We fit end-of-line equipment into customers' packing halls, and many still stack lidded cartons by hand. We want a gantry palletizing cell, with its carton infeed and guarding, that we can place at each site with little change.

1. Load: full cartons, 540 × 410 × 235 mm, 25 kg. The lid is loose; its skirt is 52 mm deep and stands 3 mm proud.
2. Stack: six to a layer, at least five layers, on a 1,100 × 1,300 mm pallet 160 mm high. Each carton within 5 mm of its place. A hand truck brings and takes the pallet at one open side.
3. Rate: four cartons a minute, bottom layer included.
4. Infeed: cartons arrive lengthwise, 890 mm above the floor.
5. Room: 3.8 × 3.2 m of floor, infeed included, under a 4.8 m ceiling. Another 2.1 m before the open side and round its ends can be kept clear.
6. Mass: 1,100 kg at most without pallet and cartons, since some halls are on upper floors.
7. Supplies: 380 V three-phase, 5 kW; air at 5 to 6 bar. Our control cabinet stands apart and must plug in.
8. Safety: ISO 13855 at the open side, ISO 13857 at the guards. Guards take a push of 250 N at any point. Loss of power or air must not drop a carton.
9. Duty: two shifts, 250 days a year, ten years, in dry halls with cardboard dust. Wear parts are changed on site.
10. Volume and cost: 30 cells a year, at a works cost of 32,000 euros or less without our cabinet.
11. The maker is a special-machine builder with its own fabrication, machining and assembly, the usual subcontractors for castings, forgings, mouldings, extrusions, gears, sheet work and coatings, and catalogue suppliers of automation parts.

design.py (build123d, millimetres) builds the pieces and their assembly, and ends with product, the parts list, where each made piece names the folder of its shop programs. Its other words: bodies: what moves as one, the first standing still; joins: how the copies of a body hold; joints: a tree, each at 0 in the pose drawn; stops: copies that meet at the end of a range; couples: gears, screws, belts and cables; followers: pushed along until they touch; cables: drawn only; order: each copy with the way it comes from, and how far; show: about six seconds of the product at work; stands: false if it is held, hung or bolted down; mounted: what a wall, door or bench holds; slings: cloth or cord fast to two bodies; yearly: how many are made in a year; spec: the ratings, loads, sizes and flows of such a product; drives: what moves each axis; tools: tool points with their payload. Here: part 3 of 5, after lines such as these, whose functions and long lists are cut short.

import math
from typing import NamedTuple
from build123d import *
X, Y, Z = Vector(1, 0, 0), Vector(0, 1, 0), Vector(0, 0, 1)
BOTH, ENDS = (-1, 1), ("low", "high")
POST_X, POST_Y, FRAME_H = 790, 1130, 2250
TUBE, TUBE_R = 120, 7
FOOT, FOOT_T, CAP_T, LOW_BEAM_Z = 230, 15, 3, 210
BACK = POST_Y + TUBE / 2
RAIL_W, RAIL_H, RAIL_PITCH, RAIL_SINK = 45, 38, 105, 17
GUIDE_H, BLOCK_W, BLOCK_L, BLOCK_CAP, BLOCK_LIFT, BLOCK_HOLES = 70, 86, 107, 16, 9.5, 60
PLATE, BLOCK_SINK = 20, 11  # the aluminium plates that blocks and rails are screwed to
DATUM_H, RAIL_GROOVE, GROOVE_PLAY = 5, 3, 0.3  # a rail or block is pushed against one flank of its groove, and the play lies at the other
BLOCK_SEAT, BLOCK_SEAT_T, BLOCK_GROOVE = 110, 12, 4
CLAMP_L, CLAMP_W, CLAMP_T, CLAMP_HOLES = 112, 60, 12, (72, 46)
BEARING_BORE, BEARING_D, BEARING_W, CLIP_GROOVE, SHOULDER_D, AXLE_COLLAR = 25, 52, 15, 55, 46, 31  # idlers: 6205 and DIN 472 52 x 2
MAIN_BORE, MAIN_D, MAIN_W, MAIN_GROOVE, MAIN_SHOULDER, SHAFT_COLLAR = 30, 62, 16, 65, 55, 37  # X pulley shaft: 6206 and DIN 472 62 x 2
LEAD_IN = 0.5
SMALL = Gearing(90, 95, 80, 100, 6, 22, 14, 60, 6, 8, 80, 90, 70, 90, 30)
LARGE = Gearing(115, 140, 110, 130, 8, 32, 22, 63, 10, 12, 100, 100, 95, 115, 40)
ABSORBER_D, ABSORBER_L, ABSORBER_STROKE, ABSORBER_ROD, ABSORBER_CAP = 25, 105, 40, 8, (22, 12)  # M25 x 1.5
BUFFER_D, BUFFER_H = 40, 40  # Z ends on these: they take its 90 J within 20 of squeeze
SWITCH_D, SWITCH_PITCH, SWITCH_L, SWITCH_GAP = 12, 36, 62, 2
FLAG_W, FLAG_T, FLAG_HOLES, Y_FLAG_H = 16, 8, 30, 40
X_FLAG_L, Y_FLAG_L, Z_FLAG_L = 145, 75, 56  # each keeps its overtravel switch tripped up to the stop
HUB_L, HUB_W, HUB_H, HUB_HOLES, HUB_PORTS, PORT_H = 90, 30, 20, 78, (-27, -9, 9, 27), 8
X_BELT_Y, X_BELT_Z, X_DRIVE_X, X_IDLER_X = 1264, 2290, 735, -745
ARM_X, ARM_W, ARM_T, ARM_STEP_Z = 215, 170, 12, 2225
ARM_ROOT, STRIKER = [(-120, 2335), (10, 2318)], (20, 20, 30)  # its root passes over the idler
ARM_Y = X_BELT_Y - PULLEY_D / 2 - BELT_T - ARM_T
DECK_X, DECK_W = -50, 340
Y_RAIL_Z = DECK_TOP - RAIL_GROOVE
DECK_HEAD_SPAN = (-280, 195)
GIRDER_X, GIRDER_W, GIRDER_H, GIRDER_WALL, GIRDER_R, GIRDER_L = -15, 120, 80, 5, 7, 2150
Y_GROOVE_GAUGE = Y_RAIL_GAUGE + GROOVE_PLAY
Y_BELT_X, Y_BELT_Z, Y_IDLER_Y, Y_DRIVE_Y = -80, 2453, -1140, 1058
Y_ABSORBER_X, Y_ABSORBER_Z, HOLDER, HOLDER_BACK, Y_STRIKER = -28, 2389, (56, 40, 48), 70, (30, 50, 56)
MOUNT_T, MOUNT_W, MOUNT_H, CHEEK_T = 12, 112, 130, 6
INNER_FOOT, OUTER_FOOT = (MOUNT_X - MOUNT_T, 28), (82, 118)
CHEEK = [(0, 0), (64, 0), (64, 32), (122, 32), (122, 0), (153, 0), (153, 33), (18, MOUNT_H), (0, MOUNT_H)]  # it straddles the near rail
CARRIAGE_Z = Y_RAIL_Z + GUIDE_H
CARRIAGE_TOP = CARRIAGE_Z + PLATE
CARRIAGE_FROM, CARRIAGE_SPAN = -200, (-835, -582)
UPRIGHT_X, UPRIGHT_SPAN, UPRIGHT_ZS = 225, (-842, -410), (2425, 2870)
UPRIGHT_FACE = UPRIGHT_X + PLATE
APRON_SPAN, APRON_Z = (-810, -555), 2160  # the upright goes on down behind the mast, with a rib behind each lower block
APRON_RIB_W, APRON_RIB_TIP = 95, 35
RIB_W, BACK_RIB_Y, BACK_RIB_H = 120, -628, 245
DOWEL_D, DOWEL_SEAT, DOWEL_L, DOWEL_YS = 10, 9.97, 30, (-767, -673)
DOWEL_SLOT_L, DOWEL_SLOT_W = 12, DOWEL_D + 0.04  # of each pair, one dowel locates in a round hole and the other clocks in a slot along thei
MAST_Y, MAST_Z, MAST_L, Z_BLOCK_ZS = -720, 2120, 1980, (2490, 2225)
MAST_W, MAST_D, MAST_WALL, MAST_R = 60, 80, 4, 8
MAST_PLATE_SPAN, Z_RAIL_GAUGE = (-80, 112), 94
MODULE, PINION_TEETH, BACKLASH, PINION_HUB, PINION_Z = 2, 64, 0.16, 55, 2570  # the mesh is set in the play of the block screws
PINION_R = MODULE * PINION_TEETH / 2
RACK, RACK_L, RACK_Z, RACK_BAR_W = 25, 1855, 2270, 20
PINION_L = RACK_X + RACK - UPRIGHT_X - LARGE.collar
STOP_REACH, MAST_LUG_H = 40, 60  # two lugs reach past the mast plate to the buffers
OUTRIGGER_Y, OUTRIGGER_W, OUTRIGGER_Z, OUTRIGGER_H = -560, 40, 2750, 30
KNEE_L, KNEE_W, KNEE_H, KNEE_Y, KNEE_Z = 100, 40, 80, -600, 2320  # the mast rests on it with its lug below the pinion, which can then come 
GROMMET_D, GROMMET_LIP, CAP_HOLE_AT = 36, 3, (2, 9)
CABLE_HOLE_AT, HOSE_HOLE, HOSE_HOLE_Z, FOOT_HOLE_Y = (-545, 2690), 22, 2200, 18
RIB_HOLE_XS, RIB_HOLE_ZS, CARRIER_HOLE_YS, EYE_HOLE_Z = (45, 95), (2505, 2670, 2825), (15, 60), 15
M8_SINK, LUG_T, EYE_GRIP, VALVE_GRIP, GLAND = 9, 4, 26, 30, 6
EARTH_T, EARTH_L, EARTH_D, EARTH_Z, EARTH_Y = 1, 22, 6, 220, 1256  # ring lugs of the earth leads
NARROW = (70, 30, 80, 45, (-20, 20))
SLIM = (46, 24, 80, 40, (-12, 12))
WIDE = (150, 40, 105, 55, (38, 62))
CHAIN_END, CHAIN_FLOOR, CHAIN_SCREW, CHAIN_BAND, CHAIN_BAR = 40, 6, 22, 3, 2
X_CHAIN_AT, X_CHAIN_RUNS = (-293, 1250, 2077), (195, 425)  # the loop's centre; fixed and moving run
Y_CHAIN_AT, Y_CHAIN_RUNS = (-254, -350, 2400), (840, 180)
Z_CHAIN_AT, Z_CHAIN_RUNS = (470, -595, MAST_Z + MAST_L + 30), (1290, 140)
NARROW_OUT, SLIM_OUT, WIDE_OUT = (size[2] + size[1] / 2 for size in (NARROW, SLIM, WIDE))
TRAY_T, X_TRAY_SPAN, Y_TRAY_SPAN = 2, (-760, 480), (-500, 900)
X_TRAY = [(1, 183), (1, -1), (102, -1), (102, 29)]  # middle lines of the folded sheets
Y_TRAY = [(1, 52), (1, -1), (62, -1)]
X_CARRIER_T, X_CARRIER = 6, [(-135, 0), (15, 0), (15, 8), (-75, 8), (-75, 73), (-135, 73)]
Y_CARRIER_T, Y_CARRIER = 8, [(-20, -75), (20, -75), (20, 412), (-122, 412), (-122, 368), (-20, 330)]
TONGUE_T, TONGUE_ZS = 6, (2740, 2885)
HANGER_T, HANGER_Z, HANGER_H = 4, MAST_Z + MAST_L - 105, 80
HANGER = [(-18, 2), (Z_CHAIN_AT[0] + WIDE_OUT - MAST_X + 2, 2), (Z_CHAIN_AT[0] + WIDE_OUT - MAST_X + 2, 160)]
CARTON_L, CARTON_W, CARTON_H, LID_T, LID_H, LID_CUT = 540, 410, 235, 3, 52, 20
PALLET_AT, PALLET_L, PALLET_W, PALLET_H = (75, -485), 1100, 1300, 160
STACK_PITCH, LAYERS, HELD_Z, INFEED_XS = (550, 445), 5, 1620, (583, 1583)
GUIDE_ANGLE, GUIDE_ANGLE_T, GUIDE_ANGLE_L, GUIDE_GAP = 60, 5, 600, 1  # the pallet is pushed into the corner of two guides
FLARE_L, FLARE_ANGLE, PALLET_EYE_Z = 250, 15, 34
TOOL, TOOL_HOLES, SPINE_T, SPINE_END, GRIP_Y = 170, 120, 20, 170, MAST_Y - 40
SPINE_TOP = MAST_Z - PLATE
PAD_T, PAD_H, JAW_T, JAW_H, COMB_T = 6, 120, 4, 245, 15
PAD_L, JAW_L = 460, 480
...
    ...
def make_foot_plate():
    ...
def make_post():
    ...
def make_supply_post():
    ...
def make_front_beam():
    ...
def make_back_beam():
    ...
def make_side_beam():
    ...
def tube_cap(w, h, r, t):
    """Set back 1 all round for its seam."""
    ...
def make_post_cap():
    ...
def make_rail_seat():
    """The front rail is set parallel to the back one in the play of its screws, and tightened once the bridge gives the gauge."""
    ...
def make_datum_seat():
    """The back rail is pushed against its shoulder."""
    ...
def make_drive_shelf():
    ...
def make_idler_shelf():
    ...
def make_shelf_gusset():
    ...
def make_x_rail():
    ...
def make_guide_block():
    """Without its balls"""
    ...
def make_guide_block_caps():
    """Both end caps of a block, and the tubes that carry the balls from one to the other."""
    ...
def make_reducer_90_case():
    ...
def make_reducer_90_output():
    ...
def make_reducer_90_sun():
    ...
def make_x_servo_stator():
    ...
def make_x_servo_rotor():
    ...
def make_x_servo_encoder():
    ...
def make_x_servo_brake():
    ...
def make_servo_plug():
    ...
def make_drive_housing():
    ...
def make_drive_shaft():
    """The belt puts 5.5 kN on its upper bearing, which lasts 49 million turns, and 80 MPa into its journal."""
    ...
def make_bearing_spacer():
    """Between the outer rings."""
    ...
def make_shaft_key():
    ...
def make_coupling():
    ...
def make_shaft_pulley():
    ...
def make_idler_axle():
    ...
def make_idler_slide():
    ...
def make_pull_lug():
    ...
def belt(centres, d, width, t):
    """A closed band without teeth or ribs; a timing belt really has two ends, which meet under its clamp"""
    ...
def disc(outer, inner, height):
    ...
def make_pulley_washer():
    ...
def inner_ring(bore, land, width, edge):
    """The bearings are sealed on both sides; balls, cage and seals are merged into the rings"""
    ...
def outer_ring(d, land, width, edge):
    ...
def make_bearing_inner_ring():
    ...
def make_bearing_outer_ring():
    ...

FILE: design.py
def make_main_inner_ring():
    return inner_ring(MAIN_BORE, 40.3, MAIN_W, 1)


def make_main_outer_ring():
    return outer_ring(MAIN_D, 40.36, MAIN_W, 1)


def circlip(groove):
    with BuildPart() as clip:
        add(disc(groove, groove - 8, 2))
        Box(groove, 12, 2, align=(Align.MIN, Align.CENTER, Align.MIN), mode=CUT)
    return clip.part


def make_circlip():
    return circlip(CLIP_GROOVE)


def make_housing_circlip():
    return circlip(MAIN_GROOVE)


# ======== Bridge ========
def make_bridge_tube():
    with BuildPart() as tube:
        extrude(box_section(GIRDER_W, GIRDER_H, GIRDER_WALL, GIRDER_R), GIRDER_L)
        vent(GIRDER_W, GIRDER_WALL, GIRDER_H)
        tap_room("Bridge tube", "Holder screws", "Mount screws", through=PLATE, wall=GIRDER_WALL)
    return tube.part


def make_bridge_cap():
    return tube_cap(GIRDER_W, GIRDER_H, GIRDER_R, CAP_T)


def make_bridge_deck():
    """One plate with a T head at each end; the Y rails lie in two grooves, against the inner flanks."""
    (left, right), half, wing = (x - DECK_X for x in DECK_HEAD_SPAN), DECK_W / 2, GIRDER_L / 2
    near, far = ([(tip, -BACK), (tip, -wing), (waist, -wing), (waist, wing), (tip, wing), (tip, ARM_Y)] for tip, waist in ((right, half), (left, -half)))
    with BuildPart() as deck:
        with BuildSketch() as sketch:
            Polygon(*near, *reversed(far), align=None)
            fillet([sketch.vertices().sort_by_distance(side[k])[0] for side in (near, far) for k in (2, 3)], 10)
        extrude(amount=PLATE)
        with Locations((0, 0, PLATE)), GridLocations(Y_GROOVE_GAUGE, 0, 2, 1):
            Box(RAIL_W + GROOVE_PLAY, 2 * ARM_Y, RAIL_GROOVE, align=DOWN, mode=CUT)
        clearance_holes("Bridge deck", "X guide screws")
        tapped_holes("Bridge deck", "Y rail screws", "Angle screws", "Jack block screws", "Mount screws", "Holder screws", through=PLATE)
        tapped_holes("Bridge deck", "Y flags screws", "Y tray screws", "Arm screws", "Bridge hub screws")
    return deck.part


def make_block_seat():
    """Under the deck's heads. The block's ground side lies against the groove's back flank."""
    with BuildPart() as pad:
        Box(BLOCK_SEAT, BLOCK_SEAT, BLOCK_SEAT_T, align=UP)
        with Locations((0, GROOVE_PLAY / 2, BLOCK_SEAT_T)):
            Box(BLOCK_SEAT, BLOCK_W + GROOVE_PLAY, BLOCK_GROOVE, align=DOWN, mode=CUT)
        clearance_holes("Block seat", "X guide screws")
    return pad.part


def make_drive_arm():
    """Hangs behind the back beam: it takes the X belt, the switches and the cable chain, and meets the shock absorbers."""
    (left, right), foot, top = row(2, ARM_W, ARM_X), X_CHAIN_AT[2] + NARROW_OUT - 8, Y_RAIL_Z - 1
    corners = [(left, foot), (right, foot), (right, X_BELT_Z + CLAMP_W / 2), (DECK_HEAD_SPAN[1], top), (ARM_ROOT[0][0], top), *ARM_ROOT, (left, ARM_STEP_Z)]
    with BuildPart() as arm:
        extrude(outline([(x - ARM_X, z - X_BELT_Z) for x, z in corners]), ARM_T)
        clearance_holes("Drive arm", "Arm screws")
        tapped_holes("Drive arm", "X clamp screws", through=ARM_T)
        switch_threads("Drive arm", "X switches")
    return arm.part


def make_arm_striker():
    with BuildPart() as striker:
        Box(*STRIKER)
    return striker.part


def make_absorber_holder():
    with BuildPart() as holder:
        Box(*HOLDER, align=UP)
        absorber_threads("Absorber holder", "Y absorbers")
        clearance_holes("Absorber holder", "Holder screws")
    return holder.part


def mount_foot(own, span):
    with BuildPart() as foot:
        Box(span[1] - span[0], MOUNT_W, MOUNT_T, align=UP)
        clearance_holes(own, "Mount screws")
    return foot.part


def make_motor_mount_foot():
    return mount_foot("Motor mount foot", INNER_FOOT)


def make_motor_mount_toe():
    return mount_foot("Motor mount toe", OUTER_FOOT)


def make_motor_mount_plate():
    with BuildPart() as plate:
        Box(MOUNT_W, MOUNT_H, MOUNT_T, align=(Align.CENTER, Align.MIN, Align.MIN))
        with Locations((0, Y_BELT_Z - MOUNT_Z)):
            seat(SMALL.spigot, 0, MOUNT_T)  # H7 for the size 90 reducer
        clearance_holes("Motor mount plate", "Y reducer screws")
    return plate.part


def make_motor_mount_cheek():
    with BuildPart() as cheek:
        extrude(outline(CHEEK), CHEEK_T)
    return cheek.part


# ======== Carriage ========
def dowel_holes(own, label, z0, z1, d=DOWEL_D):
    with Locations(*seen_from(own, label)):
        round_bar(d, z0, z1, CUT)


def make_carriage_plate():
    with BuildPart() as plate:
        Box(UPRIGHT_X - CARRIAGE_FROM, CARRIAGE_SPAN[1] - CARRIAGE_SPAN[0], PLATE, align=Align.MIN)
        clearance_holes("Carriage plate", "Y guide screws", "Rib screws", "Apron rib screws", "Y clamp screws", "Striker screws")
        tapped_holes("Carriage plate", "Upright screws", "Carriage hub screws")
        tapped_holes("Carriage plate", "Y carrier screws", through=PLATE)
        switch_threads("Carriage plate", "Y switches")
        dowel_holes("Carriage plate", "Dowel", 0, DOWEL_L + 1, DOWEL_SEAT)
    return plate.part


def make_upright():
    (front, back), (low, high) = UPRIGHT_SPAN, UPRIGHT_ZS
    corners = [(front, low), (APRON_SPAN[0], low), (APRON_SPAN[0], APRON_Z), (APRON_SPAN[1], APRON_Z), (APRON_SPAN[1], low), (back, low), (back, high), (front, high)]
    with BuildPart() as plate:
        extrude(outline([(y - front, z - APRON_Z) for y, z in corners]), PLATE)
        fillet(plate.edges().filter_by(Axis.Z), 4)
        with Locations(seen_from("Upright", "Z reducer case")[0] * Rot(180, 0, 0)):
            seat(LARGE.spigot, -PLATE, 0)  # for the size 115 reducer
        with Locations(*seen_from("Upright", "Long grommet")):
            round_bar(GROMMET_D, 0, PLATE, CUT)
        clearance_holes("Upright", "Z guide screws", "Apron screws", "Upright screws", "Z reducer screws", "Outrigger screws", "Knee screws")
        switch_threads("Upright", "Z switches")
        front_dowel, back_dowel = seen_from("Upright", "Dowel")
        with Locations(back_dowel):
            round_bar(DOWEL_D, -PLATE, DOWEL_L, CUT)
        with BuildSketch():
            with Locations((front_dowel.position.X, front_dowel.position.Y)):
                SlotOverall(DOWEL_SLOT_L, DOWEL_SLOT_W)
        extrude(amount=PLATE, mode=CUT)
    return plate.part


def rib(own, corners, screws=("Upright screws", "Rib screws")):
    with BuildPart() as plate:
        extrude(outline(corners), PLATE)
        tapped_holes(own, *screws)
    return plate.part


def make_front_rib():
    height = UPRIGHT_ZS[1] - CARRIAGE_TOP
    return rib("Front rib", [(0, 0), (RIB_W, 0), (RIB_W, height), (0, height)])


def make_back_rib():
    return rib("Back rib", [(0, 0), (RIB_W, 0), (RIB_W, 40), (40, BACK_RIB_H), (0, BACK_RIB_H)])


def make_apron_rib():
    foot = APRON_Z - CARRIAGE_Z
    return rib("Apron rib", [(0, 0), (0, foot), (APRON_RIB_TIP, foot), (APRON_RIB_W, -50), (APRON_RIB_W, 0)], ("Apron screws", "Apron rib screws"))


def make_carriage_striker():
    with BuildPart() as striker:
        Box(*Y_STRIKER, align=DOWN)
        tapped_holes("Carriage striker", "Striker screws")
    return striker.part


def make_outrigger():
    with BuildPart() as arm:
        Box(TONGUE_X - UPRIGHT_FACE, OUTRIGGER_W, OUTRIGGER_H, align=Align.MIN)
        tapped_holes("Outrigger", "Outrigger screws", "Tongue screws")
    return arm.part


def make_buffer_knee():
    with BuildPart() as knee:
        Box(KNEE_L, KNEE_W, KNEE_H, align=Align.MIN)
        tapped_holes("Buffer knee", "Knee screws")
        buffer_threads("Buffer knee", "Z buffers")
    return knee.part

# ======== Mast ========
def make_mast_tube():
    with BuildPart() as tube:
        extrude(box_section(MAST_W, MAST_D, MAST_WALL, MAST_R), MAST_L)
        with Locations(seen_from("Mast tube", "Grommet")[1]):
            round_bar(GROMMET_D, 0, MAST_WALL, CUT)
    return tube.part


def make_mast_cap():
    with BuildPart() as cap:
        add(tube_cap(MAST_W, MAST_D, MAST_R, MAST_WALL))
        with Locations(CAP_HOLE_AT):
            round_bar(GROMMET_D, 0, MAST_WALL, CUT)
    return cap.part


def wall_grommet(wall):
    with BuildPart() as grommet:
        round_bar(GROMMET_D + 2 * GROMMET_LIP, -GROMMET_LIP, wall + GROMMET_LIP)
        round_bar(GROMMET_D - 2 * GROMMET_LIP, -GROMMET_LIP, wall + GROMMET_LIP, CUT)
        fillet(grommet.edges().filter_by(GeomType.CIRCLE), 2)
        add(disc(2 * GROMMET_D, GROMMET_D, wall), mode=CUT)
    return grommet.part


def make_grommet():
    return wall_grommet(MAST_WALL)


def make_long_grommet():
    return wall_grommet(PLATE)


def make_mast_plate():
    with BuildPart() as plate:
        with Locations((0, MAST_PLATE_SPAN[0])):
            Box(MAST_L, MAST_PLATE_SPAN[1] - MAST_PLATE_SPAN[0], PLATE, align=Align.MIN)
        with Locations((MAST_L / 2, 0, PLATE)):
            Box(MAST_L, Z_RAIL_GAUGE - RAIL_W, DATUM_H, align=UP)  # both rails are pushed against this land
        tapped_holes("Mast plate", "Z rail screws", "Rack screws", through=PLATE)
    return plate.part


def make_tool_flange():
    with BuildPart() as flange:
        with BuildSketch():
            RectangleRounded(TOOL, TOOL, 4)
            with Locations((0, FOOT_HOLE_Y)):
                Circle(HOSE_HOLE / 2, mode=CUT)
        extrude(amount=PLATE)
        tapped_holes("Tool flange", "Spine screws", through=PLATE)
        dowel_holes("Tool flange", "Flange dowels", 0, 2 * PLATE, DOWEL_SEAT)
    return flange.part


PRESSURE_ANGLE = math.radians(20)


def make_rack():
    step, slope = math.pi * MODULE, math.tan(PRESSURE_ANGLE)
    mesh = PINION_Z - RACK_Z
    gaps = [mesh + k * step for k in range(-int(mesh / step), int((RACK_L - mesh) / step) + 1)]
    mouth, root = step / 4 + MODULE * slope, step / 4 - 1.25 * MODULE * slope
    teeth = [corner for x in reversed(gaps) for corner in ((x + mouth, RACK), (x + root, RACK - 2.25 * MODULE), (x - root, RACK - 2.25 * MODULE), (x - mouth, RACK))]
    with BuildPart() as rack:
        extrude(outline([(0, 0), (RACK_L, 0), (RACK_L, RACK), *teeth, (0, RACK)]), RACK)
        clearance_holes("Rack", "Rack screws")
        tapped_holes("Rack", "Z flags screws")
    return rack.part


def make_rack_bar():
    with BuildPart() as bar:
        Box(MAST_Z + MAST_L - RACK_Z, RACK_BAR_W, RACK, align=Align.MIN)
        clearance_holes("Rack bar", "Rack screws")
    return bar.part


def flank_point(radius, tooth, side):
    """A point of the involute on one side of a tooth of the pinion."""
    roll = math.acos(PINION_R * math.cos(PRESSURE_ANGLE) / radius)
    half = (math.pi * MODULE / 2 - BACKLASH) / (2 * PINION_R) + math.tan(PRESSURE_ANGLE) - PRESSURE_ANGLE - math.tan(roll) + roll
    angle = 2 * math.pi * tooth / PINION_TEETH + side * half
    return radius * math.cos(angle), radius * math.sin(angle)


def make_pinion():
    radii = (PINION_R - 1.25 * MODULE, PINION_R, PINION_R + MODULE)
    with BuildPart() as pinion:
        with BuildSketch(Plane.XY.offset(PINION_L - RACK)):
            with BuildLine():
                for tooth in range(PINION_TEETH):
                    ThreePointArc(*[flank_point(r, tooth, -1) for r in radii])
                    Line(flank_point(radii[2], tooth, -1), flank_point(radii[2], tooth, 1))
                    ThreePointArc(*[flank_point(r, tooth, 1) for r in reversed(radii)])
                    Line(flank_point(radii[0], tooth, 1), flank_point(radii[0], tooth + 1, -1))
            make_face()
        extrude(amount=RACK)
        round_bar(PINION_HUB, 0, PINION_L)
        with Locations(Rot(180, 0, 0)):
            seat(LARGE.shaft, -PINION_L, 0)
        keyed_bore(LARGE.shaft, LARGE.key, 0, PINION_L)
    return pinion.part


def make_mast_lug():
    with BuildPart() as lug:
        Box(MAST_LUG_H, STOP_REACH, PLATE, align=Align.MIN)
    return lug.part


# ======== Cable chains and their brackets ========
def cable_chain(size, runs):
    """Side bands with a pivot at each link, and cross bars inside and out."""
    width, height, radius, pitch, _ = size
    bends, ends = round(math.pi * radius / pitch), [run - CHAIN_END for run in runs]
    straight = [Location((x, side * radius), side * 90) for side, end in zip(BOTH, ends) for x in range(end - height // 2, 0, -pitch)]
    pivots = straight + [Rot(0, 0, 90 + 180 * (k + 0.5) / bends) * Pos(radius, 0) for k in range(bends)]
    links = [Pos(-pitch / 2, 0) * at for at in straight if at.position.X > pitch / 2] + [Rot(0, 0, 90 + 180 * k / bends) * Pos(radius, 0) for k in range(1, bends)]
    with BuildSketch() as band:
        Circle(radius + height / 2)
        Circle(radius - height / 2, mode=CUT)
        Rectangle(2 * radius, 4 * radius, align=(Align.MIN, Align.CENTER), mode=CUT)
        for side, end in zip(BOTH, ends):
            with Locations((end / 2, side * radius)):
                Rectangle(end, height)
        with Locations(*pivots):
            Circle(height / 8, mode=CUT)
            with GridLocations(height, 0, 2, 1):
                Rectangle(height / 2.5, 4, mode=CUT)
    with BuildPart() as chain:
        for start in (-width / 2, width / 2 - CHAIN_BAND):
            extrude(Plane.XZ.offset(start) * band.sketch, CHAIN_BAND)
        with BuildSketch(Plane.XZ), Locations(*links), GridLocations(height - 5, 0, 2, 1):
            Rectangle(CHAIN_BAR, pitch * 0.45)
        extrude(amount=width / 2 - CHAIN_BAND, both=True)
    return chain.part


def chain_end(size):
    """A floor with two M6 inserts, and two cheeks whose pins snap into the chain's last pivots."""
    width, height = size[:2]
    with BuildPart() as end:
        Box(CHAIN_END + height, width + 2 * CHAIN_BAND, height, align=(Align.MAX, Align.CENTER, Align.MIN))
        chamfer(end.edges().filter_by(Axis.X).group_by(Axis.Z)[0], 2)
        with Locations((0, 0, CHAIN_FLOOR), (1 - CHAIN_END, 0, 0)):
            Box(CHAIN_END + height, width, height, align=(Align.MAX, Align.CENTER, Align.MIN), mode=CUT)
        with Locations(*[frame_at((-CHAIN_END - height / 2, j * width / 2, height / 2), -j * Y) for j in BOTH]):
            round_bar(height / 4 - 0.05, 0, CHAIN_BAND - 0.5)
        with Locations(*[(-CHAIN_SCREW, y) for y in size[4]]):
            round_bar(6, 0, CHAIN_FLOOR, CUT)
    return end.part


def make_x_cable_chain():
    return cable_chain(NARROW, X_CHAIN_RUNS)


def make_y_cable_chain():
    return cable_chain(SLIM, Y_CHAIN_RUNS)


def make_z_cable_chain():
    return cable_chain(WIDE, Z_CHAIN_RUNS)


def make_x_chain_end():
    return chain_end(NARROW)


def make_y_chain_end():
    return chain_end(SLIM)


def make_z_chain_end():
    return chain_end(WIDE)


def folded(own, line, t, length, *screws):
    with BuildPart() as sheet:
        extrude(folded_section(line, t), length, dir=Z)
        clearance_holes(own, *screws)
    return sheet.part


def make_x_tray():
    return folded("X tray", X_TRAY, TRAY_T, X_TRAY_SPAN[1] - X_TRAY_SPAN[0], "X tray screws", "X chain fixed screws")


def make_y_tray():
    return folded("Y tray", Y_TRAY, TRAY_T, Y_TRAY_SPAN[1] - Y_TRAY_SPAN[0], "Y tray screws", "Y chain fixed screws")


def make_chain_hanger():
    return folded("Chain hanger", HANGER, HANGER_T, HANGER_H, "Z chain moving screws")


def make_x_chain_carrier():
    with BuildPart() as carrier:
        extrude(outline(X_CARRIER), X_CARRIER_T)
        clearance_holes("X chain carrier", "X chain moving screws")
    return carrier.part


def make_y_chain_carrier():
    with BuildPart() as carrier:
        extrude(outline(Y_CARRIER), Y_CARRIER_T)
        clearance_holes("Y chain carrier", "Y chain moving screws", "Y carrier screws")
    return carrier.part


def make_chain_spacer():
    with BuildPart() as spacer:
        Box(30, sum(CARRIER_HOLE_YS), Y_SPACER_H, align=UP)
        clearance_holes("Chain spacer", "Y carrier screws")
    return spacer.part


def make_chain_tongue():
    with BuildPart() as tongue:
        with BuildSketch():
            RectangleRounded(WIDE[0], TONGUE_ZS[1] - TONGUE_ZS[0], 5)
        extrude(amount=TONGUE_T)
        clearance_holes("Chain tongue", "Tongue screws", "Z chain fixed screws")
    return tongue.part


# ======== Gripper ========
def make_gripper_spine():
    front = GRIP_Y - MAST_Y + SIDE_SPAN[0]
    with BuildPart() as spine:
        with BuildSketch():
            with Locations((0, (SPINE_END + front) / 2)):
                RectangleRounded(TOOL, SPINE_END - front, 4)
            with Locations((0, FOOT_HOLE_Y)):
                Circle(HOSE_HOLE / 2, mode=CUT)
        extrude(amount=SPINE_T)
        clearance_holes("Gripper spine", "Spine screws")
        tapped_holes("Gripper spine", "Valve screws", "Gripper hub screws", "Left side screws", "Right side screws")
        front_dowel, back_dowel = seen_from("Gripper spine", "Flange dowels")
        with Locations(front_dowel):
            round_bar(DOWEL_D, -SPINE_T, DOWEL_L, CUT)
        with BuildSketch():
            with Locations((back_dowel.position.X, back_dowel.position.Y)):
                SlotOverall(DOWEL_SLOT_L, DOWEL_SLOT_W, rotation=90)
        extrude(amount=SPINE_T, mode=CUT)
    return spine.part


def make_gripper_side():
    with BuildPart() as side:
        with BuildSketch():
            with Locations((SIDE_SPAN[0], -CROSS_H / 2)):
                RectangleRounded(SIDE_SPAN[1] - SIDE_SPAN[0], SPINE_TOP - ROD_Z + CROSS_H / 2, 4, align=Align.MIN)
            with Locations((sum(SIDE_SPAN) / 2, (CROSS_H + SIDE_WINDOW[1]) / 2)):
                RectangleRounded(*SIDE_WINDOW, 20, mode=CUT)
        extrude(amount=SIDE_T)
        clearance_holes("Gripper side", "Left block screws", "Left side screws")
    return side.part


def cross_block(own, t):
    """Between the side plates, about the line of the rods."""
    Box(TOOL, CROSS_H, t, align=UP)
    tapped_holes(own, "Left block screws", "Right block screws")


def make_jaw_block():
    with BuildPart() as block:
        cross_block("Jaw block", JAW_BLOCK_T)
        tapped_holes("Jaw block", "Fixed jaw screws", through=JAW_BLOCK_T)
    return block.part


def make_bushing_block():
    with BuildPart() as block:
        cross_block("Cylinder block", CROSS_T)
        with GridLocations(ROD_GAUGE, 0, 2, 1):
            seat(BUSH_D + 0.04, 0, CROSS_T)  # a slip fit for retaining compound: a press would pinch the balls
    return block.part


def make_cylinder_block():
    with BuildPart() as block:
        add(make_bushing_block())
        round_bar(CYLINDER_ROD + 2, 0, CROSS_T, CUT)
        clearance_holes("Cylinder block", "Cylinder screws")
    return block.part


def make_ball_bushing():
    return disc(BUSH_D, ROD_D + 0.04, BUSH_L)


def make_jaw_rod():
    with BuildPart() as rod:
        round_bar(ROD_D, 0, ROD_L)
        chamfer(rod.edges().filter_by(GeomType.CIRCLE), LEAD_IN)
        tapped_holes("Jaw rod", "Moving jaw screws")
    return rod.part


def make_jaw_socket():
    with BuildPart() as socket:
        Box(*JAW_SOCKET, align=UP)
        with GridLocations(ROD_GAUGE, 0, 2, 1):
            seat(ROD_D, 0, JAW_SOCKET[2])  # H7 on h6 shafting
        round_bar(CYLINDER_ROD + 2, 0, JAW_SOCKET[2], CUT)
    return socket.part


CYLINDER_PORTS, REED_X = [(18, CYLINDER / 2 + 20, z) for z in (-22, 14 - CYLINDER_L)], 18


def make_cylinder_barrel():
    with BuildPart() as barrel:
        with BuildSketch():
            RectangleRounded(CYLINDER, CYLINDER, 8)
            with Locations(*[(i * REED_X, CYLINDER / 2) for i in BOTH]):
                Rectangle(5, 8, mode=CUT)  # slots of the two jaw sensors
        extrude(amount=-CYLINDER_L)
        for x, y, z in CYLINDER_PORTS:  # flow controls, each with its needle and its hose socket
            with Locations(frame_at((0, 0, z), Y)):
                round_bar(16, CYLINDER / 2, y + 10)
                round_bar(8, y, y + 20)
            with Locations(frame_at((0, y, z), X)):
                round_bar(12, 0, x)
        round_bar(CYLINDER_BORE + 0.06, 10 - CYLINDER_L, -20, CUT)
        round_bar(CYLINDER_ROD + 0.06, -20, 0, CUT)
        tapped_holes("Cylinder barrel", "Cylinder screws", through=18)
    return barrel.part


def make_cylinder_piston():
    with BuildPart() as piston:
        round_bar(CYLINDER_BORE, -40 - JAW_RANGE[1], -20 - JAW_RANGE[1])
        round_bar(CYLINDER_ROD, -20 - JAW_RANGE[1], PISTON_REACH)
        round_bar(10, PISTON_REACH - 22, PISTON_REACH, CUT)
    return piston.part


def make_jaw_comb():
    """A yoke and three ribs behind the jaw plate."""
    (tip, root), top = FINGER_SPAN, ROD_Z + CROSS_H / 2 - HELD_Z
    half = [(PAD_L / 2, root), (PAD_L / 2, root + COMB_BAR), (TOOL / 2 + SIDE_T, top)]
    wedge = [(tip, FINGER_TIP), (tip + (COMB_T - FINGER_TIP) / math.tan(math.radians(FINGER_BEVEL)), COMB_T), (tip, COMB_T)]
    with BuildPart() as comb:
        with BuildSketch() as sketch:
            Polygon(*half, *[(-x, y) for x, y in reversed(half)], align=None)
            with Locations(*[(x, tip) for x in row(3, FINGER_PITCH)]):
                Rectangle(FINGER_W, root - tip, align=(Align.CENTER, Align.MIN))
            fillet(sketch.vertices(), 8)
        extrude(amount=COMB_T)
        extrude(outline(wedge, Plane.YZ), JAW_L, both=True, mode=CUT)
        clearance_holes("Fixed comb", "Fixed jaw screws")
    return comb.part


def make_jaw_plate():
    with BuildPart() as plate:
        with BuildSketch(), Locations((0, JAW_LIFT)):
            RectangleRounded(JAW_L, JAW_H - JAW_LIFT, 6, align=(Align.CENTER, Align.MIN))
        extrude(amount=JAW_T)
    return plate.part


PAD_TOP = CARTON_H - LID_H + PAD_BEVEL[0] * (1 - LID_T / PAD_BEVEL[1])
PAD_SECTION = [(PAD_TOP - PAD_H, PAD_T), (PAD_TOP - PAD_H, PAD_BEVEL[1]), (PAD_TOP - PAD_H + PAD_BEVEL[0], 0), (PAD_TOP - PAD_BEVEL[0], 0), (PAD_TOP, PAD_BEVEL[1]), (PAD_TOP, PAD_T)]


def make_jaw_pad():
    """Its flat grips the box right under the lid's skirt; both long edges are bevelled, so that neither hooks the lid"""
    with BuildPart() as pad:
        extrude(outline(PAD_SECTION, Plane.YZ), PAD_L / 2, both=True)
    return pad.part


VALVE_PORTS, VALVE_SOCKET = [(-VALVE[0] / 2, y, 22) for y in (8, -8)], (-VALVE[0] / 2, 0, 8)


def make_solenoid_valve():
    with BuildPart() as valve:
        Box(VALVE[0], VALVE[1], VALVE_GRIP, align=UP)
        Box(VALVE[0] - 26, VALVE[1], VALVE[2], align=UP)
        glands(10, -X, *VALVE_PORTS, VALVE_SOCKET)
        glands(14, Z, (0, 0, VALVE[2]))
        clearance_holes("Solenoid valve", "Valve screws")
    return valve.part


AIR_OUTLET, DUMP_COIL_H = (-AIR_UNIT[0] / 2, 0, AIR_UNIT[2] / 2), 42


def make_air_service_unit():
    """In the way of the air: hand shut-off valve, filter regulator with gauge, dump valve."""
    length, height, depth = AIR_UNIT
    with BuildPart() as unit:
        Box(*AIR_UNIT, align=UP)
        chamfer(unit.edges().filter_by(Axis.X).group_by(Axis.Z)[-1], 4)
        Box(100, 46, LUG_T, align=(Align.CENTER, Align.MAX, Align.MIN))  # wall bracket
        for x, d, reach in ((length / 3, 32, 22), (0, 36, 50), (-length / 3, 28, DUMP_COIL_H)):  # lockable knob, regulator, coil
            with Locations(frame_at((x, height / 2, depth / 2), Y)):
                round_bar(d, 0, reach)
        with Locations(frame_at((0, -height / 2, depth / 2), -Y)):
            round_bar(38, 0, 85)  # filter bowl
        round_bar(40, depth, depth + 18)  # gauge
        glands(14, -X, AIR_OUTLET)
        glands(14, X, (length / 2, 0, depth / 2))  # for the plant's hose
        clearance_holes("Air service unit", "Air unit screws")
    return unit.part


# ======== Switches, buffers and wiring parts ========
def make_absorber_body():
    with BuildPart() as body:
        round_bar(ABSORBER_D, -ABSORBER_L, 0)
        chamfer(body.edges().filter_by(GeomType.CIRCLE), 1)
        round_bar(ABSORBER_ROD + 0.06, -ABSORBER_STROKE - 30, 0, CUT)
    return body.part


def make_absorber_rod():
    with BuildPart() as rod:
        round_bar(ABSORBER_CAP[0], ABSORBER_STROKE, ABSORBER_STROKE + ABSORBER_CAP[1])
        fillet(rod.edges().group_by(Axis.Z)[-1], 2)
        round_bar(ABSORBER_ROD, -25, ABSORBER_STROKE)
    return rod.part


def make_absorber_nut():
    return nut(ABSORBER_D, *LOCK_NUT[ABSORBER_D])


def make_switch_nut():
    return nut(SWITCH_D, *LOCK_NUT[SWITCH_D])


def make_mast_buffer():
    with BuildPart() as buffer:
        round_bar(BUFFER_D, 0, BUFFER_H)
        fillet(buffer.edges().group_by(Axis.Z)[-1], 3)
        round_bar(8, -10, 0)
    return buffer.part


def make_earth_lug():
    with BuildPart() as lug:
        add(disc(12, 6.4, EARTH_T))
        with Locations((5, 0, 0)):
            Box(EARTH_L / 2, 4, EARTH_T, align=(Align.MIN, Align.CENTER, Align.MIN))
        with Locations(frame_at((0, 0, (EARTH_D + EARTH_T) / 2), X)):
            round_bar(EARTH_D, EARTH_L / 2, EARTH_L)
    return lug.part


def make_proximity_switch():
    with BuildPart() as switch:
        round_bar(SWITCH_D, 0, SWITCH_L - 4)
        round_bar(9, 0, SWITCH_L)
    return switch.part


def flag(own, length, height):
    with BuildPart() as block:
        Box(length, FLAG_W, height, align=UP)
        clearance_holes(own, f"{own} screws")
    return block.part


def make_switch_flag():
    return flag("Z flags", Z_FLAG_L, FLAG_T)


def make_long_switch_flag():
    return flag("X flags", X_FLAG_L, FLAG_T)


def make_tall_switch_flag():
    return flag("Y flags", Y_FLAG_L, Y_FLAG_H)


def make_sensor_hub():
    with BuildPart() as hub:
        with BuildSketch():
            RectangleRounded(HUB_L, HUB_W, 5)
            with GridLocations(HUB_HOLES, 0, 2, 1):
                Circle(CLEARANCE[4] / 2, mode=CUT)
        extrude(amount=HUB_H)
        with Locations(*[(x, y) for x in HUB_PORTS for y in row(2, HUB_W / 2)]):
            round_bar(10, HUB_H, HUB_H + PORT_H)
    return hub.part


TOP_GLANDS = [(x, 13, BOX[2]) for x in row(8, 10)]
EARTH_GLANDS = dict(zip(("Conveyor", "Frame", "Fence"), [(x, 20, 0) for x in row(3, 28)]))
SIDE_GLANDS = {side: [(side * BOX[0] / 2, 12, BOX[2] - 25 * (k + 1)) for k in range(count)] for side, count in zip(BOTH, (6, 4))}
AIR_GLANDS = [(-BOX[0] / 2, 42, AIR_UNIT_Z - BOX_Z + rise) for rise in (0, 100)]  # the air inlet, and the dump valve's lead


def make_connector_box():
    with BuildPart() as box:
        Box(*BOX, align=(Align.CENTER, Align.MIN, Align.MIN))
        fillet(box.edges().filter_by(Axis.Y), 4)
        with Locations((0, 0, -19)):
            Box(30, LUG_T, BOX[2] + 38, align=(Align.CENTER, Align.MIN, Align.MIN))  # fixing lugs
        with Locations(*[(0, BOX[1] + 8, z) for z in row(2, 125, BOX[2] / 2)]):
            Box(44, 16, 110)  # two keyed sockets for the cabinet's power and signal leads
            Box(36, 16, 102, mode=CUT)
        glands(9.5, Z, *TOP_GLANDS)
        glands(9.5, -Z, *EARTH_GLANDS.values())
        glands(14, -X, *AIR_GLANDS)
        for side, points in SIDE_GLANDS.items():
            glands(14, side * X, *points)
        clearance_holes("Connector box", "Box screws")
    return box.part


def make_cable_duct():
    with BuildPart() as duct:
        with BuildSketch(), Locations((0, DUCT[1] / 2)):
            Rectangle(*DUCT)
            Rectangle(DUCT[0] - 4, DUCT[1] - 4, mode=CUT)
            Rectangle(20, DUCT[1], align=(Align.CENTER, Align.MIN), mode=CUT)
        extrude(amount=DUCT_ZS[1] - DUCT_ZS[0])
        clearance_holes("Cable duct", "Duct screws")
    return duct.part


def make_light_curtain():
    with BuildPart() as curtain:
        with BuildSketch():
            RectangleRounded(CURTAIN, CURTAIN, 8)
        extrude(amount=CURTAIN_ZS[1] - CURTAIN_ZS[0])
        tapped_holes("Left curtain", "Left curtain screws", through=17)
    return curtain.part


LASER_GLAND = (-20, 33, 0)


def make_safety_scanner():
    """It looks along +x and 135 degrees to either side, 67 above its foot."""
    with BuildPart() as scanner:
        with BuildSketch():
            RectangleRounded(LASER, LASER, LASER_R)
        extrude(amount=LASER_H)
        with Locations((0, 0, LASER_H)):
            Cone(LASER_HEAD_DS[0] / 2, LASER_HEAD_DS[1] / 2, LASER_HEAD_H, align=UP)
        fillet(scanner.edges().group_by(Axis.Z)[-1], 3)
        Box(LASER_HOLES[1] + 16, LASER_LUG_W, LUG_T, align=UP)
        with Locations(*[(x, 0, 0) for x in row(*LASER_PINS)]):
            round_bar(LASER_PIN_D, -LASER_PIN_H, 0)
        chamfer(scanner.edges().group_by(Axis.Z)[0], LEAD_IN)
        glands(12, -Z, LASER_GLAND)
        clearance_holes("Safety scanner", "Scanner screws")
    return scanner.part


STOP_GLAND = (0, STOP_BOX / 2, STOP_BOX_H / 2)


def make_stop_button_box():
    with BuildPart() as box:
        with BuildSketch():
            RectangleRounded(STOP_BOX, STOP_BOX, 6)
        extrude(amount=STOP_BOX_H)
        Box(2 * BAR_PITCH + 16, 30, LUG_T, align=UP)
        glands(14, Y, STOP_GLAND)
        clearance_holes("Stop button box", "Stop button screws")
    return box.part


def make_stop_button_head():
    with BuildPart() as head:
        round_bar(22, 0, 16)
        round_bar(40, 16, 28)
        fillet(head.edges().group_by(Axis.Z)[-1], 6)
    return head.part


# ======== Fence ========
def fence_tube(length, mitres=0):
    """Mitred at its far end, or at both; the long side is +x."""
    extrude(box_section(PROFILE, PROFILE, PROFILE_WALL, PROFILE_R), length)
    for z, way in ((length - PROFILE / 2, X - Z), (PROFILE / 2, X + Z))[:mitres]:
        split(bisect_by=Plane((0, 0, z), z_dir=way))


def fence_post(own, bolts):
    with BuildPart() as post:
        fence_tube(FENCE_H - SHOE_T, 1)
        clearance_holes(own, bolts)
    return post.part


def make_left_end_post():
    return fence_post("Left first post", "Left curtain screws")


def make_right_end_post():
    return fence_post("Right first post", "Right curtain screws")


def make_fence_corner_post():
    with BuildPart() as post:
        add(fence_post("Left last post", "Fence bolts"))
        with Locations(*seen_from("Left last post", "Fence nuts")):
            round_bar(22, 0, INSIDE, CUT)  # for the nut in its socket
    return post.part


def fence_rail(own, length, mitres, *bars):
    """Drilled in each wall that a bar passes. bars: a set."""
    with BuildPart() as rail:
        fence_tube(length, mitres)
        for label, bar_length in bars:
            with Locations(*seen_from(own, label)):
                round_bar(BAR_HOLE, 1, bar_length - 1, CUT)
    return rail.part


BAR_L, UPPER_BAR_L, HANGING_BAR_L, STUB_L = BAR_TOP - BAR_FOOT, BAR_TOP - UPPER_BAR_FOOT, BAR_TOP - HANGING_BAR_FOOT, STUB_TOP - BAR_FOOT


def make_side_top_rail():
    return fence_rail("Left top rail", SIDE_PANEL, 2, ("Left bars", BAR_L))


def make_left_mid_rail():
    with BuildPart() as rail:
        add(fence_rail("Left mid rail", SIDE_PANEL - 2 * PROFILE, 0, ("Left bars", BAR_L)))
        rivet_holes("Left mid rail", "Stop button screws", "Stay screws")
    return rail.part


def make_left_low_rail():
    return fence_rail("Left low rail", SIDE_PANEL - 2 * PROFILE, 0, ("Left bars", BAR_L))


def make_right_mid_rail():
    with BuildPart() as rail:
        add(fence_rail("Right mid rail", SIDE_PANEL - 2 * PROFILE, 0, ("Right bars", BAR_L), ("Upper bar", UPPER_BAR_L), ("Hanging bar", HANGING_BAR_L)))
        rivet_holes("Right mid rail", "Stay screws")
    return rail.part


def make_right_low_rail():
    with BuildPart() as rail:
        add(fence_rail("Right low rail", SIDE_PANEL - 2 * PROFILE, 0, ("Right bars", BAR_L), ("Stub bar", STUB_L)))
        rivet_holes("Right low rail", "Fence earth screw")
    return rail.part


def make_back_top_rail():
    return fence_rail("Back top rail", BACK_PANEL, 2, ("Back bars", BAR_L))


def make_back_mid_rail():
    return fence_rail("Back mid rail", BACK_PANEL - 2 * PROFILE, 0, ("Back bars", BAR_L))


def make_back_low_rail():
    return fence_rail("Back low rail", BACK_PANEL - 2 * PROFILE, 0, ("Back bars", BAR_L))


def make_fence_bar():
    return disc(BAR_D, BAR_D - 2 * BAR_WALL, BAR_L)


def make_upper_bar():
    return disc(BAR_D, BAR_D - 2 * BAR_WALL, UPPER_BAR_L)


def make_hanging_bar():
    """Solid, since its lower end is free."""
    with BuildPart() as bar:
        round_bar(BAR_D, 0, HANGING_BAR_L)
    return bar.part


def make_stub_bar():
    return disc(BAR_D, BAR_D - 2 * BAR_WALL, STUB_L)


def fence_pane(own):
    _, high, start, end = PANES[own]
    with BuildPart() as sheet:
        Box(PANE_T, end - start, PANE_ZS[high][1] - PANE_ZS[high][0], align=(Align.MIN, Align.CENTER, Align.MIN))
    return sheet.part


def make_left_low_pane():
    """Slit at its front edge for the scanner's ledge."""
    with BuildPart() as sheet:
        add(fence_pane("Left low pane"))
        with Locations((0, (SIDE_WIDTH[1] - SIDE_WIDTH[0]) / 2, LEDGE_Z - PANE_PLAY - PANE_ZS[0][0])):
            Box(PANE_T, LEDGE_SLIT, LEDGE_T + 2 * PANE_PLAY, align=(Align.MIN, Align.MAX, Align.MIN), mode=CUT)
    return sheet.part


def make_right_low_pane():
    return fence_pane("Right low pane")


def make_right_rear_pane():
    return fence_pane("Right rear pane")


def make_side_high_pane():
    return fence_pane("Left high pane")


def make_back_low_pane():
    return fence_pane("Back low pane")


def make_back_high_pane():
    return fence_pane("Back high pane")


def make_tube_plug():
    with BuildPart() as plug:
        round_bar(BAR_D, 0, 3)
        round_bar(BAR_D - 2 * BAR_WALL + 0.08, -12, 0)
        chamfer(plug.edges().group_by(Axis.Z)[0] + plug.edges().group_by(Axis.Z)[-1], 1)
    return plug.part

def stay(own):
    reach = abs(SETS[own].places[0].position.X) - POST_X - TUBE / 2
    with BuildPart() as flat:
        with Locations((reach, 0, 0)):
            Box(reach + STAY_W / 2, STAY_W, STAY_T, align=(Align.MAX, Align.CENTER, Align.MIN))
        clearance_holes(own, "Stay screws")
    return flat.part


def make_left_stay():
    return stay("Left stay")


def make_right_stay():
    return stay("Right stay")


def make_scanner_ledge():
    """Its notch sits on the corner of the end post."""
    with BuildPart() as ledge:
        with BuildSketch():
            with Locations((sum(LEDGE_SPAN) / 2, 0)):
                RectangleRounded(LEDGE_SPAN[1] - LEDGE_SPAN[0], LEDGE_W, 3)
            RectangleRounded(PROFILE, PROFILE, PROFILE_R, rotation=45, mode=CUT)
            with Locations(*[(x, 0) for x in row(*LASER_PINS, LASER_REACH)]):
                Circle(LASER_PIN_HOLE / 2, mode=CUT)
        extrude(amount=LEDGE_T)
        tapped_holes("Scanner ledge", "Scanner screws", through=LEDGE_T)
    return ledge.part


def keeper(own):
    count = len(KEPT_YS[own])
    with BuildPart() as plate:
        with BuildSketch():
            RectangleRounded(KEEPER_W, count * BAR_PITCH - 12, 8)
            with GridLocations(0, BAR_PITCH, 1, count):
                Circle(BAR_D / 2 + 0.5, mode=CUT)
        extrude(amount=KEEPER_T)
        clearance_holes(own, "Keeper bolts")
    return plate.part


def make_near_keeper():
    return keeper("Near keeper")


def make_far_keeper():
    return keeper("Far keeper")


def make_fence_shoe():
    with BuildPart() as shoe:
        with BuildSketch():
            with Locations(((SHOE_L - PROFILE) / 2, 0)):
                RectangleRounded(SHOE_L, PROFILE, PROFILE_R)
            with Locations((60, 0), (110, 0)):
                Circle(CLEARANCE[10] / 2, mode=CUT)  # for M10 floor anchors
        extrude(amount=SHOE_T)
    return shoe.part


# ======== Conveyor ========
def stand_tube(length, own=None, *bolts):
    with BuildPart() as tube:
        extrude(box_section(LEG, LEG, LEG_WALL, LEG_R), length)
        vent(LEG, LEG_WALL, LEG / 2)
        clearance_holes(own, *bolts)
    return tube.part


def make_conveyor_leg():
    return stand_tube(LEG_L)


def make_trestle_leg():
    return stand_tube(LEG_L, "Trestle leg", "Tie bolts")


def make_cross_tie():
    return stand_tube(LEG_GAUGE - LEG)


def make_trestle_tie():
    return stand_tube(LEG_GAUGE - LEG, "Trestle tie", "Tie bolts")


def make_long_tie():
    return stand_tube(TIE_L)


def make_inner_tie():
    return stand_tube(TIE_L - END_PLUG_T)


def make_tube_end_plate():
    with BuildPart() as plate:
        with BuildSketch():
            RectangleRounded(LEG - 1, LEG - 1, LEG_R)
            Circle(8, mode=CUT)  # M16
        extrude(amount=END_PLUG_T)
    return plate.part


def make_bearer():
    with BuildPart() as bearer:
        Box(BEARER_L, LEG, BEARER_T, align=UP)
        clearance_holes("Bearer", "Channel bolts")
    return bearer.part


def make_trestle_bearer():
    with BuildPart() as bearer:
        add(make_bearer())
        tapped_holes("Trestle bearer", "End stop screws", "Conveyor earth screw", through=BEARER_T)
    return bearer.part


def make_levelling_foot():
    with BuildPart() as foot:
        revolve(outline([(0, 0), (PAD_FOOT_D / 2, 0), (PAD_FOOT_D / 2, 10), (18, 24), (12, 34), (8, 34), (8, 120), (0, 120)], Plane.XZ), Axis.Z)
    return foot.part


def bed_side(own, line, t, *screws):
    with BuildPart() as side:
        add(folded(own, line, t, BED_SIDES[own][3] - BED_SIDES[own][2], *screws))
        with Locations(*seen_from(own, "Stand post")):
            round_bar(STAND_ROD + 0.5, 0, STAND_LS[0], CUT)
    return side.part


def channel(own):
    with BuildPart() as side:
        add(bed_side(own, CHANNEL, CHANNEL_T, "Channel bolts", "Keeper bolts", "Stand screw", "Near axle screws", "Far axle screws"))
        rivet_holes(own, "Cover screws")
    return side.part


def make_near_channel():
    return channel("Near channel")


def make_far_channel():
    return channel("Far channel")


def make_far_inner_channel():
    return channel("Far inner channel")


def make_belt_guard():
    return folded("Belt guard", GUARD, COVER_T, GUARD_SPAN[1] - GUARD_SPAN[0])


def make_near_inner_cover():
    return bed_side("Near inner cover", COVER, COVER_T, "Cover screws")


def make_near_middle_cover():
    return bed_side("Near middle cover", COVER, COVER_T, "Cover screws")


def make_far_middle_cover():
    return bed_side("Far middle cover", COVER, COVER_T, "Cover screws")


def make_end_cover():
    return bed_side("Near end cover", COVER, COVER_T, "Cover screws")


NOTCH_AT = (NOTCH_Y - WEB_YS[1], 0, POST_GAP[0] - BED_SPAN[0])


def make_far_inner_cover():
    with BuildPart() as cover:
        add(bed_side("Far inner cover", COVER, COVER_T, "Cover screws"))
        with Locations(NOTCH_AT):
            Box(2 * TUBE, 2 * TUBE, 2 * TUBE, align=Align.MIN, mode=CUT)
    return cover.part


def roller_axle(length):
    with BuildPart() as axle:
        round_bar(14, 0, length)
        round_bar(8, 0, 20, CUT)
        round_bar(8, length - 20, length, CUT)
    return axle.part


def roller_tube(length):
    """The tube with its poly-V head and its two bearing cups."""
    start, end, r = HEAD_L + 4, length - 4, ROLLER_D / 2
    with BuildPart() as tube:
        revolve(outline([(7.04, 4), (HEAD_D / 2, 4), (HEAD_D / 2, start), (r, start), (r, end), (7.04, end), (7.04, end - 15), (r - 1.5, end - 15),
                         (r - 1.5, start + 15), (7.04, start + 15)], Plane.XZ), Axis.Z)
    return tube.part


def make_roller_axle():
    return roller_axle(BED_W)


def make_roller_tube():
    return roller_tube(BED_W)


def make_short_roller_axle():
    return roller_axle(SHORT_ROLLER_L)


def make_short_roller_tube():
    return roller_tube(SHORT_ROLLER_L)


def make_roller_belt():
    return belt(ROLLER_PITCH, HEAD_D, LOOP_W, LOOP_T)


def make_roller_lug():
    with BuildPart() as lug:
        Box(ROLLER_Z + 20 - TIE_Z - LEG / 2, 50, GEARMOTOR_PLATE[2], align=(Align.MIN, Align.CENTER, Align.MIN))
        clearance_holes("Roller lug", "Lug screw")
    return lug.part


def make_gearmotor_plate():
    with BuildPart() as plate:
        with Locations((0, TIE_Z + LEG / 2 - GEARMOTOR_Z)):
            Box(*GEARMOTOR_PLATE, align=(Align.CENTER, Align.MIN, Align.MIN))
        Hole(20)
        clearance_holes("Gearmotor plate", "Gearmotor screws")
    return plate.part


GEARMOTOR_GLAND = (150, 40, -125)


def make_gearmotor_case():
    with BuildPart() as case:
        with Locations((0, 12, 0)):
            Box(100, 124, 76, align=DOWN)
        fillet(case.edges().filter_by(Axis.Z), 10)
        with Locations(frame_at((0, 40, -38), X)):
            round_bar(70, 40, 70)
            round_bar(124, 70, 270)
        with Locations(GEARMOTOR_GLAND):
            Box(80, 70, 40, align=UP)  # terminal box
        glands(16, -Z, GEARMOTOR_GLAND)
        round_bar(26.06, -60, 0, CUT)
        tapped_holes("Gearmotor case", "Gearmotor screws", through=15)
    return case.part


def make_gearmotor_shaft():
    hub, end = MOTOR_LANE - MOTOR_PULLEY_W / 2, MOTOR_LANE + MOTOR_PULLEY_W / 2 - 1
    with BuildPart() as shaft:
        round_bar(26, -59.95, hub)
        keyed_shaft(18, 6, hub, end)
        round_bar(8, end - 20, end, CUT)
    return shaft.part


def make_motor_pulley():
    with BuildPart() as pulley:
        Cylinder(MOTOR_PULLEY_D / 2, MOTOR_PULLEY_W)
        keyed_bore(18, 6, -MOTOR_PULLEY_W, MOTOR_PULLEY_W)
    return pulley.part


def make_motor_belt():
    rise = ROLLER_Z - GEARMOTOR_Z
    lean = math.asin((MOTOR_PULLEY_D - HEAD_D) / 2 / rise)
    with BuildPart() as band:
        for grow, mode in ((LOOP_T, Mode.ADD), (0, CUT)):
            big, small = MOTOR_PULLEY_D / 2 + grow, HEAD_D / 2 + grow
            low = [(i * big * math.cos(lean), big * math.sin(lean)) for i in BOTH]
            high = [(i * small * math.cos(lean), rise + small * math.sin(lean)) for i in BOTH]
            with BuildSketch():
                with BuildLine():
                    ThreePointArc(low[0], (0, -big), low[1])
                    Line(low[1], high[1])
                    ThreePointArc(high[1], (0, rise + small), high[0])
                    Line(high[0], low[0])
                make_face()
            extrude(amount=LOOP_W / 2, both=True, mode=mode)
    return band.part


def make_end_stop():
    with BuildPart() as stop:
        add(folded("End stop", END_STOP, END_STOP_T, END_STOP_W, "End stop screws"))
        tapped_holes("End stop", "Eye screws", through=END_STOP_T)
    return stop.part


def make_photo_eye():
    with BuildPart() as eye:
        Box(*EYE, align=(Align.MAX, Align.CENTER, Align.MIN))
        chamfer(eye.edges().group_by(Axis.Z)[-1], 3)
        with Locations(frame_at((0, 0, EYE[2] - 18), X)):
            round_bar(18, 0, 2)  # lens
        glands(9, -Z, (-EYE[0] / 2, 0, 0))
        clearance_holes("Photo eye", "Eye screws")
        with Locations(*seen_from("Photo eye", "Eye screws")):
            round_bar(8, 0, 5, CUT)
    return eye.part


def stand_rod(length, tapped):
    with BuildPart() as rod:
        round_bar(STAND_ROD, 0, length)
        if tapped:
            with Locations(Rot(180, 0, 0)):
                blind_thread(8, 18)
    return rod.part


def make_stand_post():
    return stand_rod(STAND_LS[0], True)


def make_stand_arm():
    return stand_rod(STAND_LS[1], False)


def make_stand_boom():
    return stand_rod(STAND_LS[2], True)


def make_cross_clamp():
    with BuildPart() as clamp:
        Box(*CROSS_CLAMP)
        with Locations(frame_at((0, 0, -STAND_OFFSET / 2), X), frame_at((0, 0, STAND_OFFSET / 2), Y)):
            Cylinder((STAND_ROD + 0.1) / 2, CROSS_CLAMP[0], mode=CUT)
        tapped_holes("Cross clamp", "Clamp screw 0", "Clamp screw 1", through=STAND_ROD)
    return clamp.part


SCANNER_GLAND = Vector(-14, 0, 8)


def make_carton_scanner():
    with BuildPart() as scanner:
        Box(*SCANNER, align=(Align.CENTER, Align.MAX, Align.CENTER))
        chamfer(scanner.edges(), 4)
        with Locations((0, -SCANNER[1] / 2, -SCANNER[2] / 2)):
            round_bar(32, -12, 0)  # lens
        with Locations(frame_at((0, 0, 0), Y)):
            round_bar(8, 0, 14)
        glands(9, Y, SCANNER_GLAND)
    return scanner.part


# ======== Pallet and cartons ========
def make_pallet_guide():
    with BuildPart() as guide:
        extrude(angle_section(GUIDE_ANGLE, GUIDE_ANGLE, GUIDE_ANGLE_T), GUIDE_ANGLE_L)
        with Locations(*[frame_at((35, 0, z), Y) for z in row(2, GUIDE_ANGLE_L - 100, GUIDE_ANGLE_L / 2)]):
            round_bar(CLEARANCE[12], 0, GUIDE_ANGLE_T, CUT)  # for M12 floor anchors
        tapped_holes("Pallet guide", "Pallet eye screws", through=GUIDE_ANGLE_T)
    return guide.part


def make_guide_flare():
    """Leads the pallet onto the side guide."""
    with BuildPart() as flare:
        extrude(angle_section(GUIDE_ANGLE, GUIDE_ANGLE, GUIDE_ANGLE_T), FLARE_L)
        split(bisect_by=Plane(Pos(0, 0, FLARE_L) * Rot(0, FLARE_ANGLE, 0)), keep=Keep.BOTTOM)
    return flare.part


def make_pallet():
    runner, board = 150, 25
    with BuildPart() as pallet:
        with GridLocations((PALLET_L - runner) / 2, 0, 3, 1):
            Box(runner, PALLET_W, PALLET_H - board, align=UP)
        with Locations((0, 0, board)), GridLocations(0, (PALLET_W - runner) / 2, 1, 2):
            Box(PALLET_L, (PALLET_W - 3 * runner) / 2, PALLET_H - 3 * board, align=UP, mode=CUT)
        with Locations((0, 0, PALLET_H)), GridLocations(0, (PALLET_W - runner) / 6, 1, 7):
            Box(PALLET_L, runner, board, align=DOWN)
    return pallet.part


def make_carton():
    """A full carton, with a lid whose long skirts are cut back and a hand hole in each end."""
    hem = CARTON_H - LID_H
    with BuildPart() as carton:
        with Locations((0, 0, hem)):
            Box(CARTON_L, CARTON_W, LID_H, align=UP)
        extrude(outline([(-210, hem), (210, hem), (150, hem + LID_CUT), (-150, hem + LID_CUT)], Plane.XZ), CARTON_W, both=True, mode=CUT)
        Box(CARTON_L - 2 * LID_T, CARTON_W - 2 * LID_T, CARTON_H, align=UP)
        with BuildSketch(*[Plane((i * (CARTON_L / 2 - LID_T), 0, 112), x_dir=Y, z_dir=-i * X) for i in BOTH]):
            SlotOverall(140, 56)
        extrude(amount=12, mode=CUT)
    return carton.part


# ======== Standard fasteners ========
HEAD_DS = {4: 7, 5: 8.5, 6: 10, 8: 13, 10: 16, 12: 18, 16: 24}
HEX_KEY = {4: 3, 5: 4, 6: 5, 8: 6, 10: 8, 12: 10, 16: 14}


def make_screw(head, m, length):
    r = m / 2
    crown = {"Cap": [(r, 0), (HEAD_DS[m] / 2, 0), (HEAD_DS[m] / 2, 0.9 * m), (HEAD_DS[m] / 2 - 0.1 * m, m)],
             "Button": [(r, 0), (0.9 * m, 0), (0.9 * m, 0.1 * m), (0.72 * m, 0.33 * m), (0.4 * m, 0.55 * m)],
             "Countersunk": [(r, -0.62 * m), (1.12 * m, 0)],
             "Set": [(r, 0)]}[head]
    top = crown[-1][1]
    with BuildPart() as part:
        revolve(outline([(0, -length), (r - 0.5, -length), (r, 0.5 - length), *crown, (0, top)], Plane.XZ), Axis.Z)
        with BuildSketch(Plane.XY.offset(top)):
            RegularPolygon((HEX_KEY[m] if head == "Cap" else r if head == "Set" else 0.625 * m) / 2, 6, major_radius=False)
        extrude(amount=-(0.55 if head == "Cap" else 0.4) * m, mode=CUT)
    return part.part


def nut(m, across, height):
    with BuildPart() as part:
        with BuildSketch():
            RegularPolygon(across / 2, 6, major_radius=False)
            Circle(m / 2, mode=CUT)
        extrude(amount=height)
    return part.part


def rivet_nut(m):
    """Once set; without its flush rim and the bulge behind the wall"""
    d, length = RIVET_NUT[m]
    with BuildPart() as part:
        round_bar(d, -length, 0)
        round_bar(m, -length, 0, CUT)
        round_bar(m + 0.4, 1.5 * m - length, 0, CUT)
    return part.part


def make_rivet_nut_m4():
    return rivet_nut(4)


def make_rivet_nut_m6():
    return rivet_nut(6)


def make_nut_m6():
    return nut(6, 10, 5.2)


def make_nut_m8():
    return nut(8, 13, 6.8)


def make_nut_m16():
    return nut(16, 24, 14.8)


def make_washer_m8():
    return disc(16, 8.4, PLAIN_WASHER_T)


def make_dowel():
    with BuildPart() as dowel:
        round_bar(DOWEL_D, 0, DOWEL_L)
        chamfer(dowel.edges().filter_by(GeomType.CIRCLE), 1)
    return dowel.part


def copies(name, piece):
    return [place * piece for place in places(name)]


if __name__ == "__main__":
    assembly = Compound(children=[
        *copies("Foot plate", make_foot_plate()),  # Foot plate
        *copies("Post", make_post()),  # Post
        *copies("Supply post", make_supply_post()),  # Supply post
        *copies("Post cap", make_post_cap()),  # Post cap
        *copies("Front beam", make_front_beam()),  # Front beam
        *copies("Back beam", make_back_beam()),  # Back beam
        *copies("Side beam", make_side_beam()),  # Side beam
        *copies("Rail seat", make_rail_seat()),  # Rail seat
        *copies("Datum seat", make_datum_seat()),  # Datum seat
        *copies("Drive shelf", make_drive_shelf()),  # Drive shelf
        *copies("Idler shelf", make_idler_shelf()),  # Idler shelf
        *copies("Shelf gusset", make_shelf_gusset()),  # Shelf gusset
        *copies("X rail", make_x_rail()),  # X rail
        *copies("Guide block", make_guide_block()),  # Guide block
        *copies("Guide block caps", make_guide_block_caps()),  # Guide block caps
        *copies("Drive housing", make_drive_housing()),  # Drive housing
        *copies("Drive shaft", make_drive_shaft()),  # Drive shaft
        *copies("Main inner ring", make_main_inner_ring()),  # Main inner ring
        *copies("Main outer ring", make_main_outer_ring()),  # Main outer ring
        *copies("Bearing spacer", make_bearing_spacer()),  # Bearing spacer
        *copies("Housing circlip", make_housing_circlip()),  # Housing circlip
        *copies("Shaft key", make_shaft_key()),  # Shaft key
        *copies("Coupling", make_coupling()),  # Coupling
        *copies("Reducer 90 case", make_reducer_90_case()),  # Reducer 90 case
        *copies("Reducer 90 output", make_reducer_90_output()),  # Reducer 90 output
        *copies("Reducer 90 sun", make_reducer_90_sun()),  # Reducer 90 sun
        *copies("X servo stator", make_x_servo_stator()),  # X servo stator
        *copies("X servo rotor", make_x_servo_rotor()),  # X servo rotor
        *copies("X servo brake", make_x_servo_brake()),  # X servo brake
        *copies("X servo encoder", make_x_servo_encoder()),  # X servo encoder
        *copies("Servo plug", make_servo_plug()),  # Servo plug
        *copies("Shaft pulley", make_shaft_pulley()),  # Shaft pulley
        *copies("Pulley washer", make_pulley_washer()),  # Pulley washer
        *copies("Idler slide", make_idler_slide()),  # Idler slide
        *copies("Washer M8", make_washer_m8()),  # Washer M8
        *copies("Pull lug", make_pull_lug()),  # Pull lug
        *copies("Idler axle", make_idler_axle()),  # Idler axle
        *copies("Bearing inner ring", make_bearing_inner_ring()),  # Bearing inner ring
        *copies("Bearing outer ring", make_bearing_outer_ring()),  # Bearing outer ring
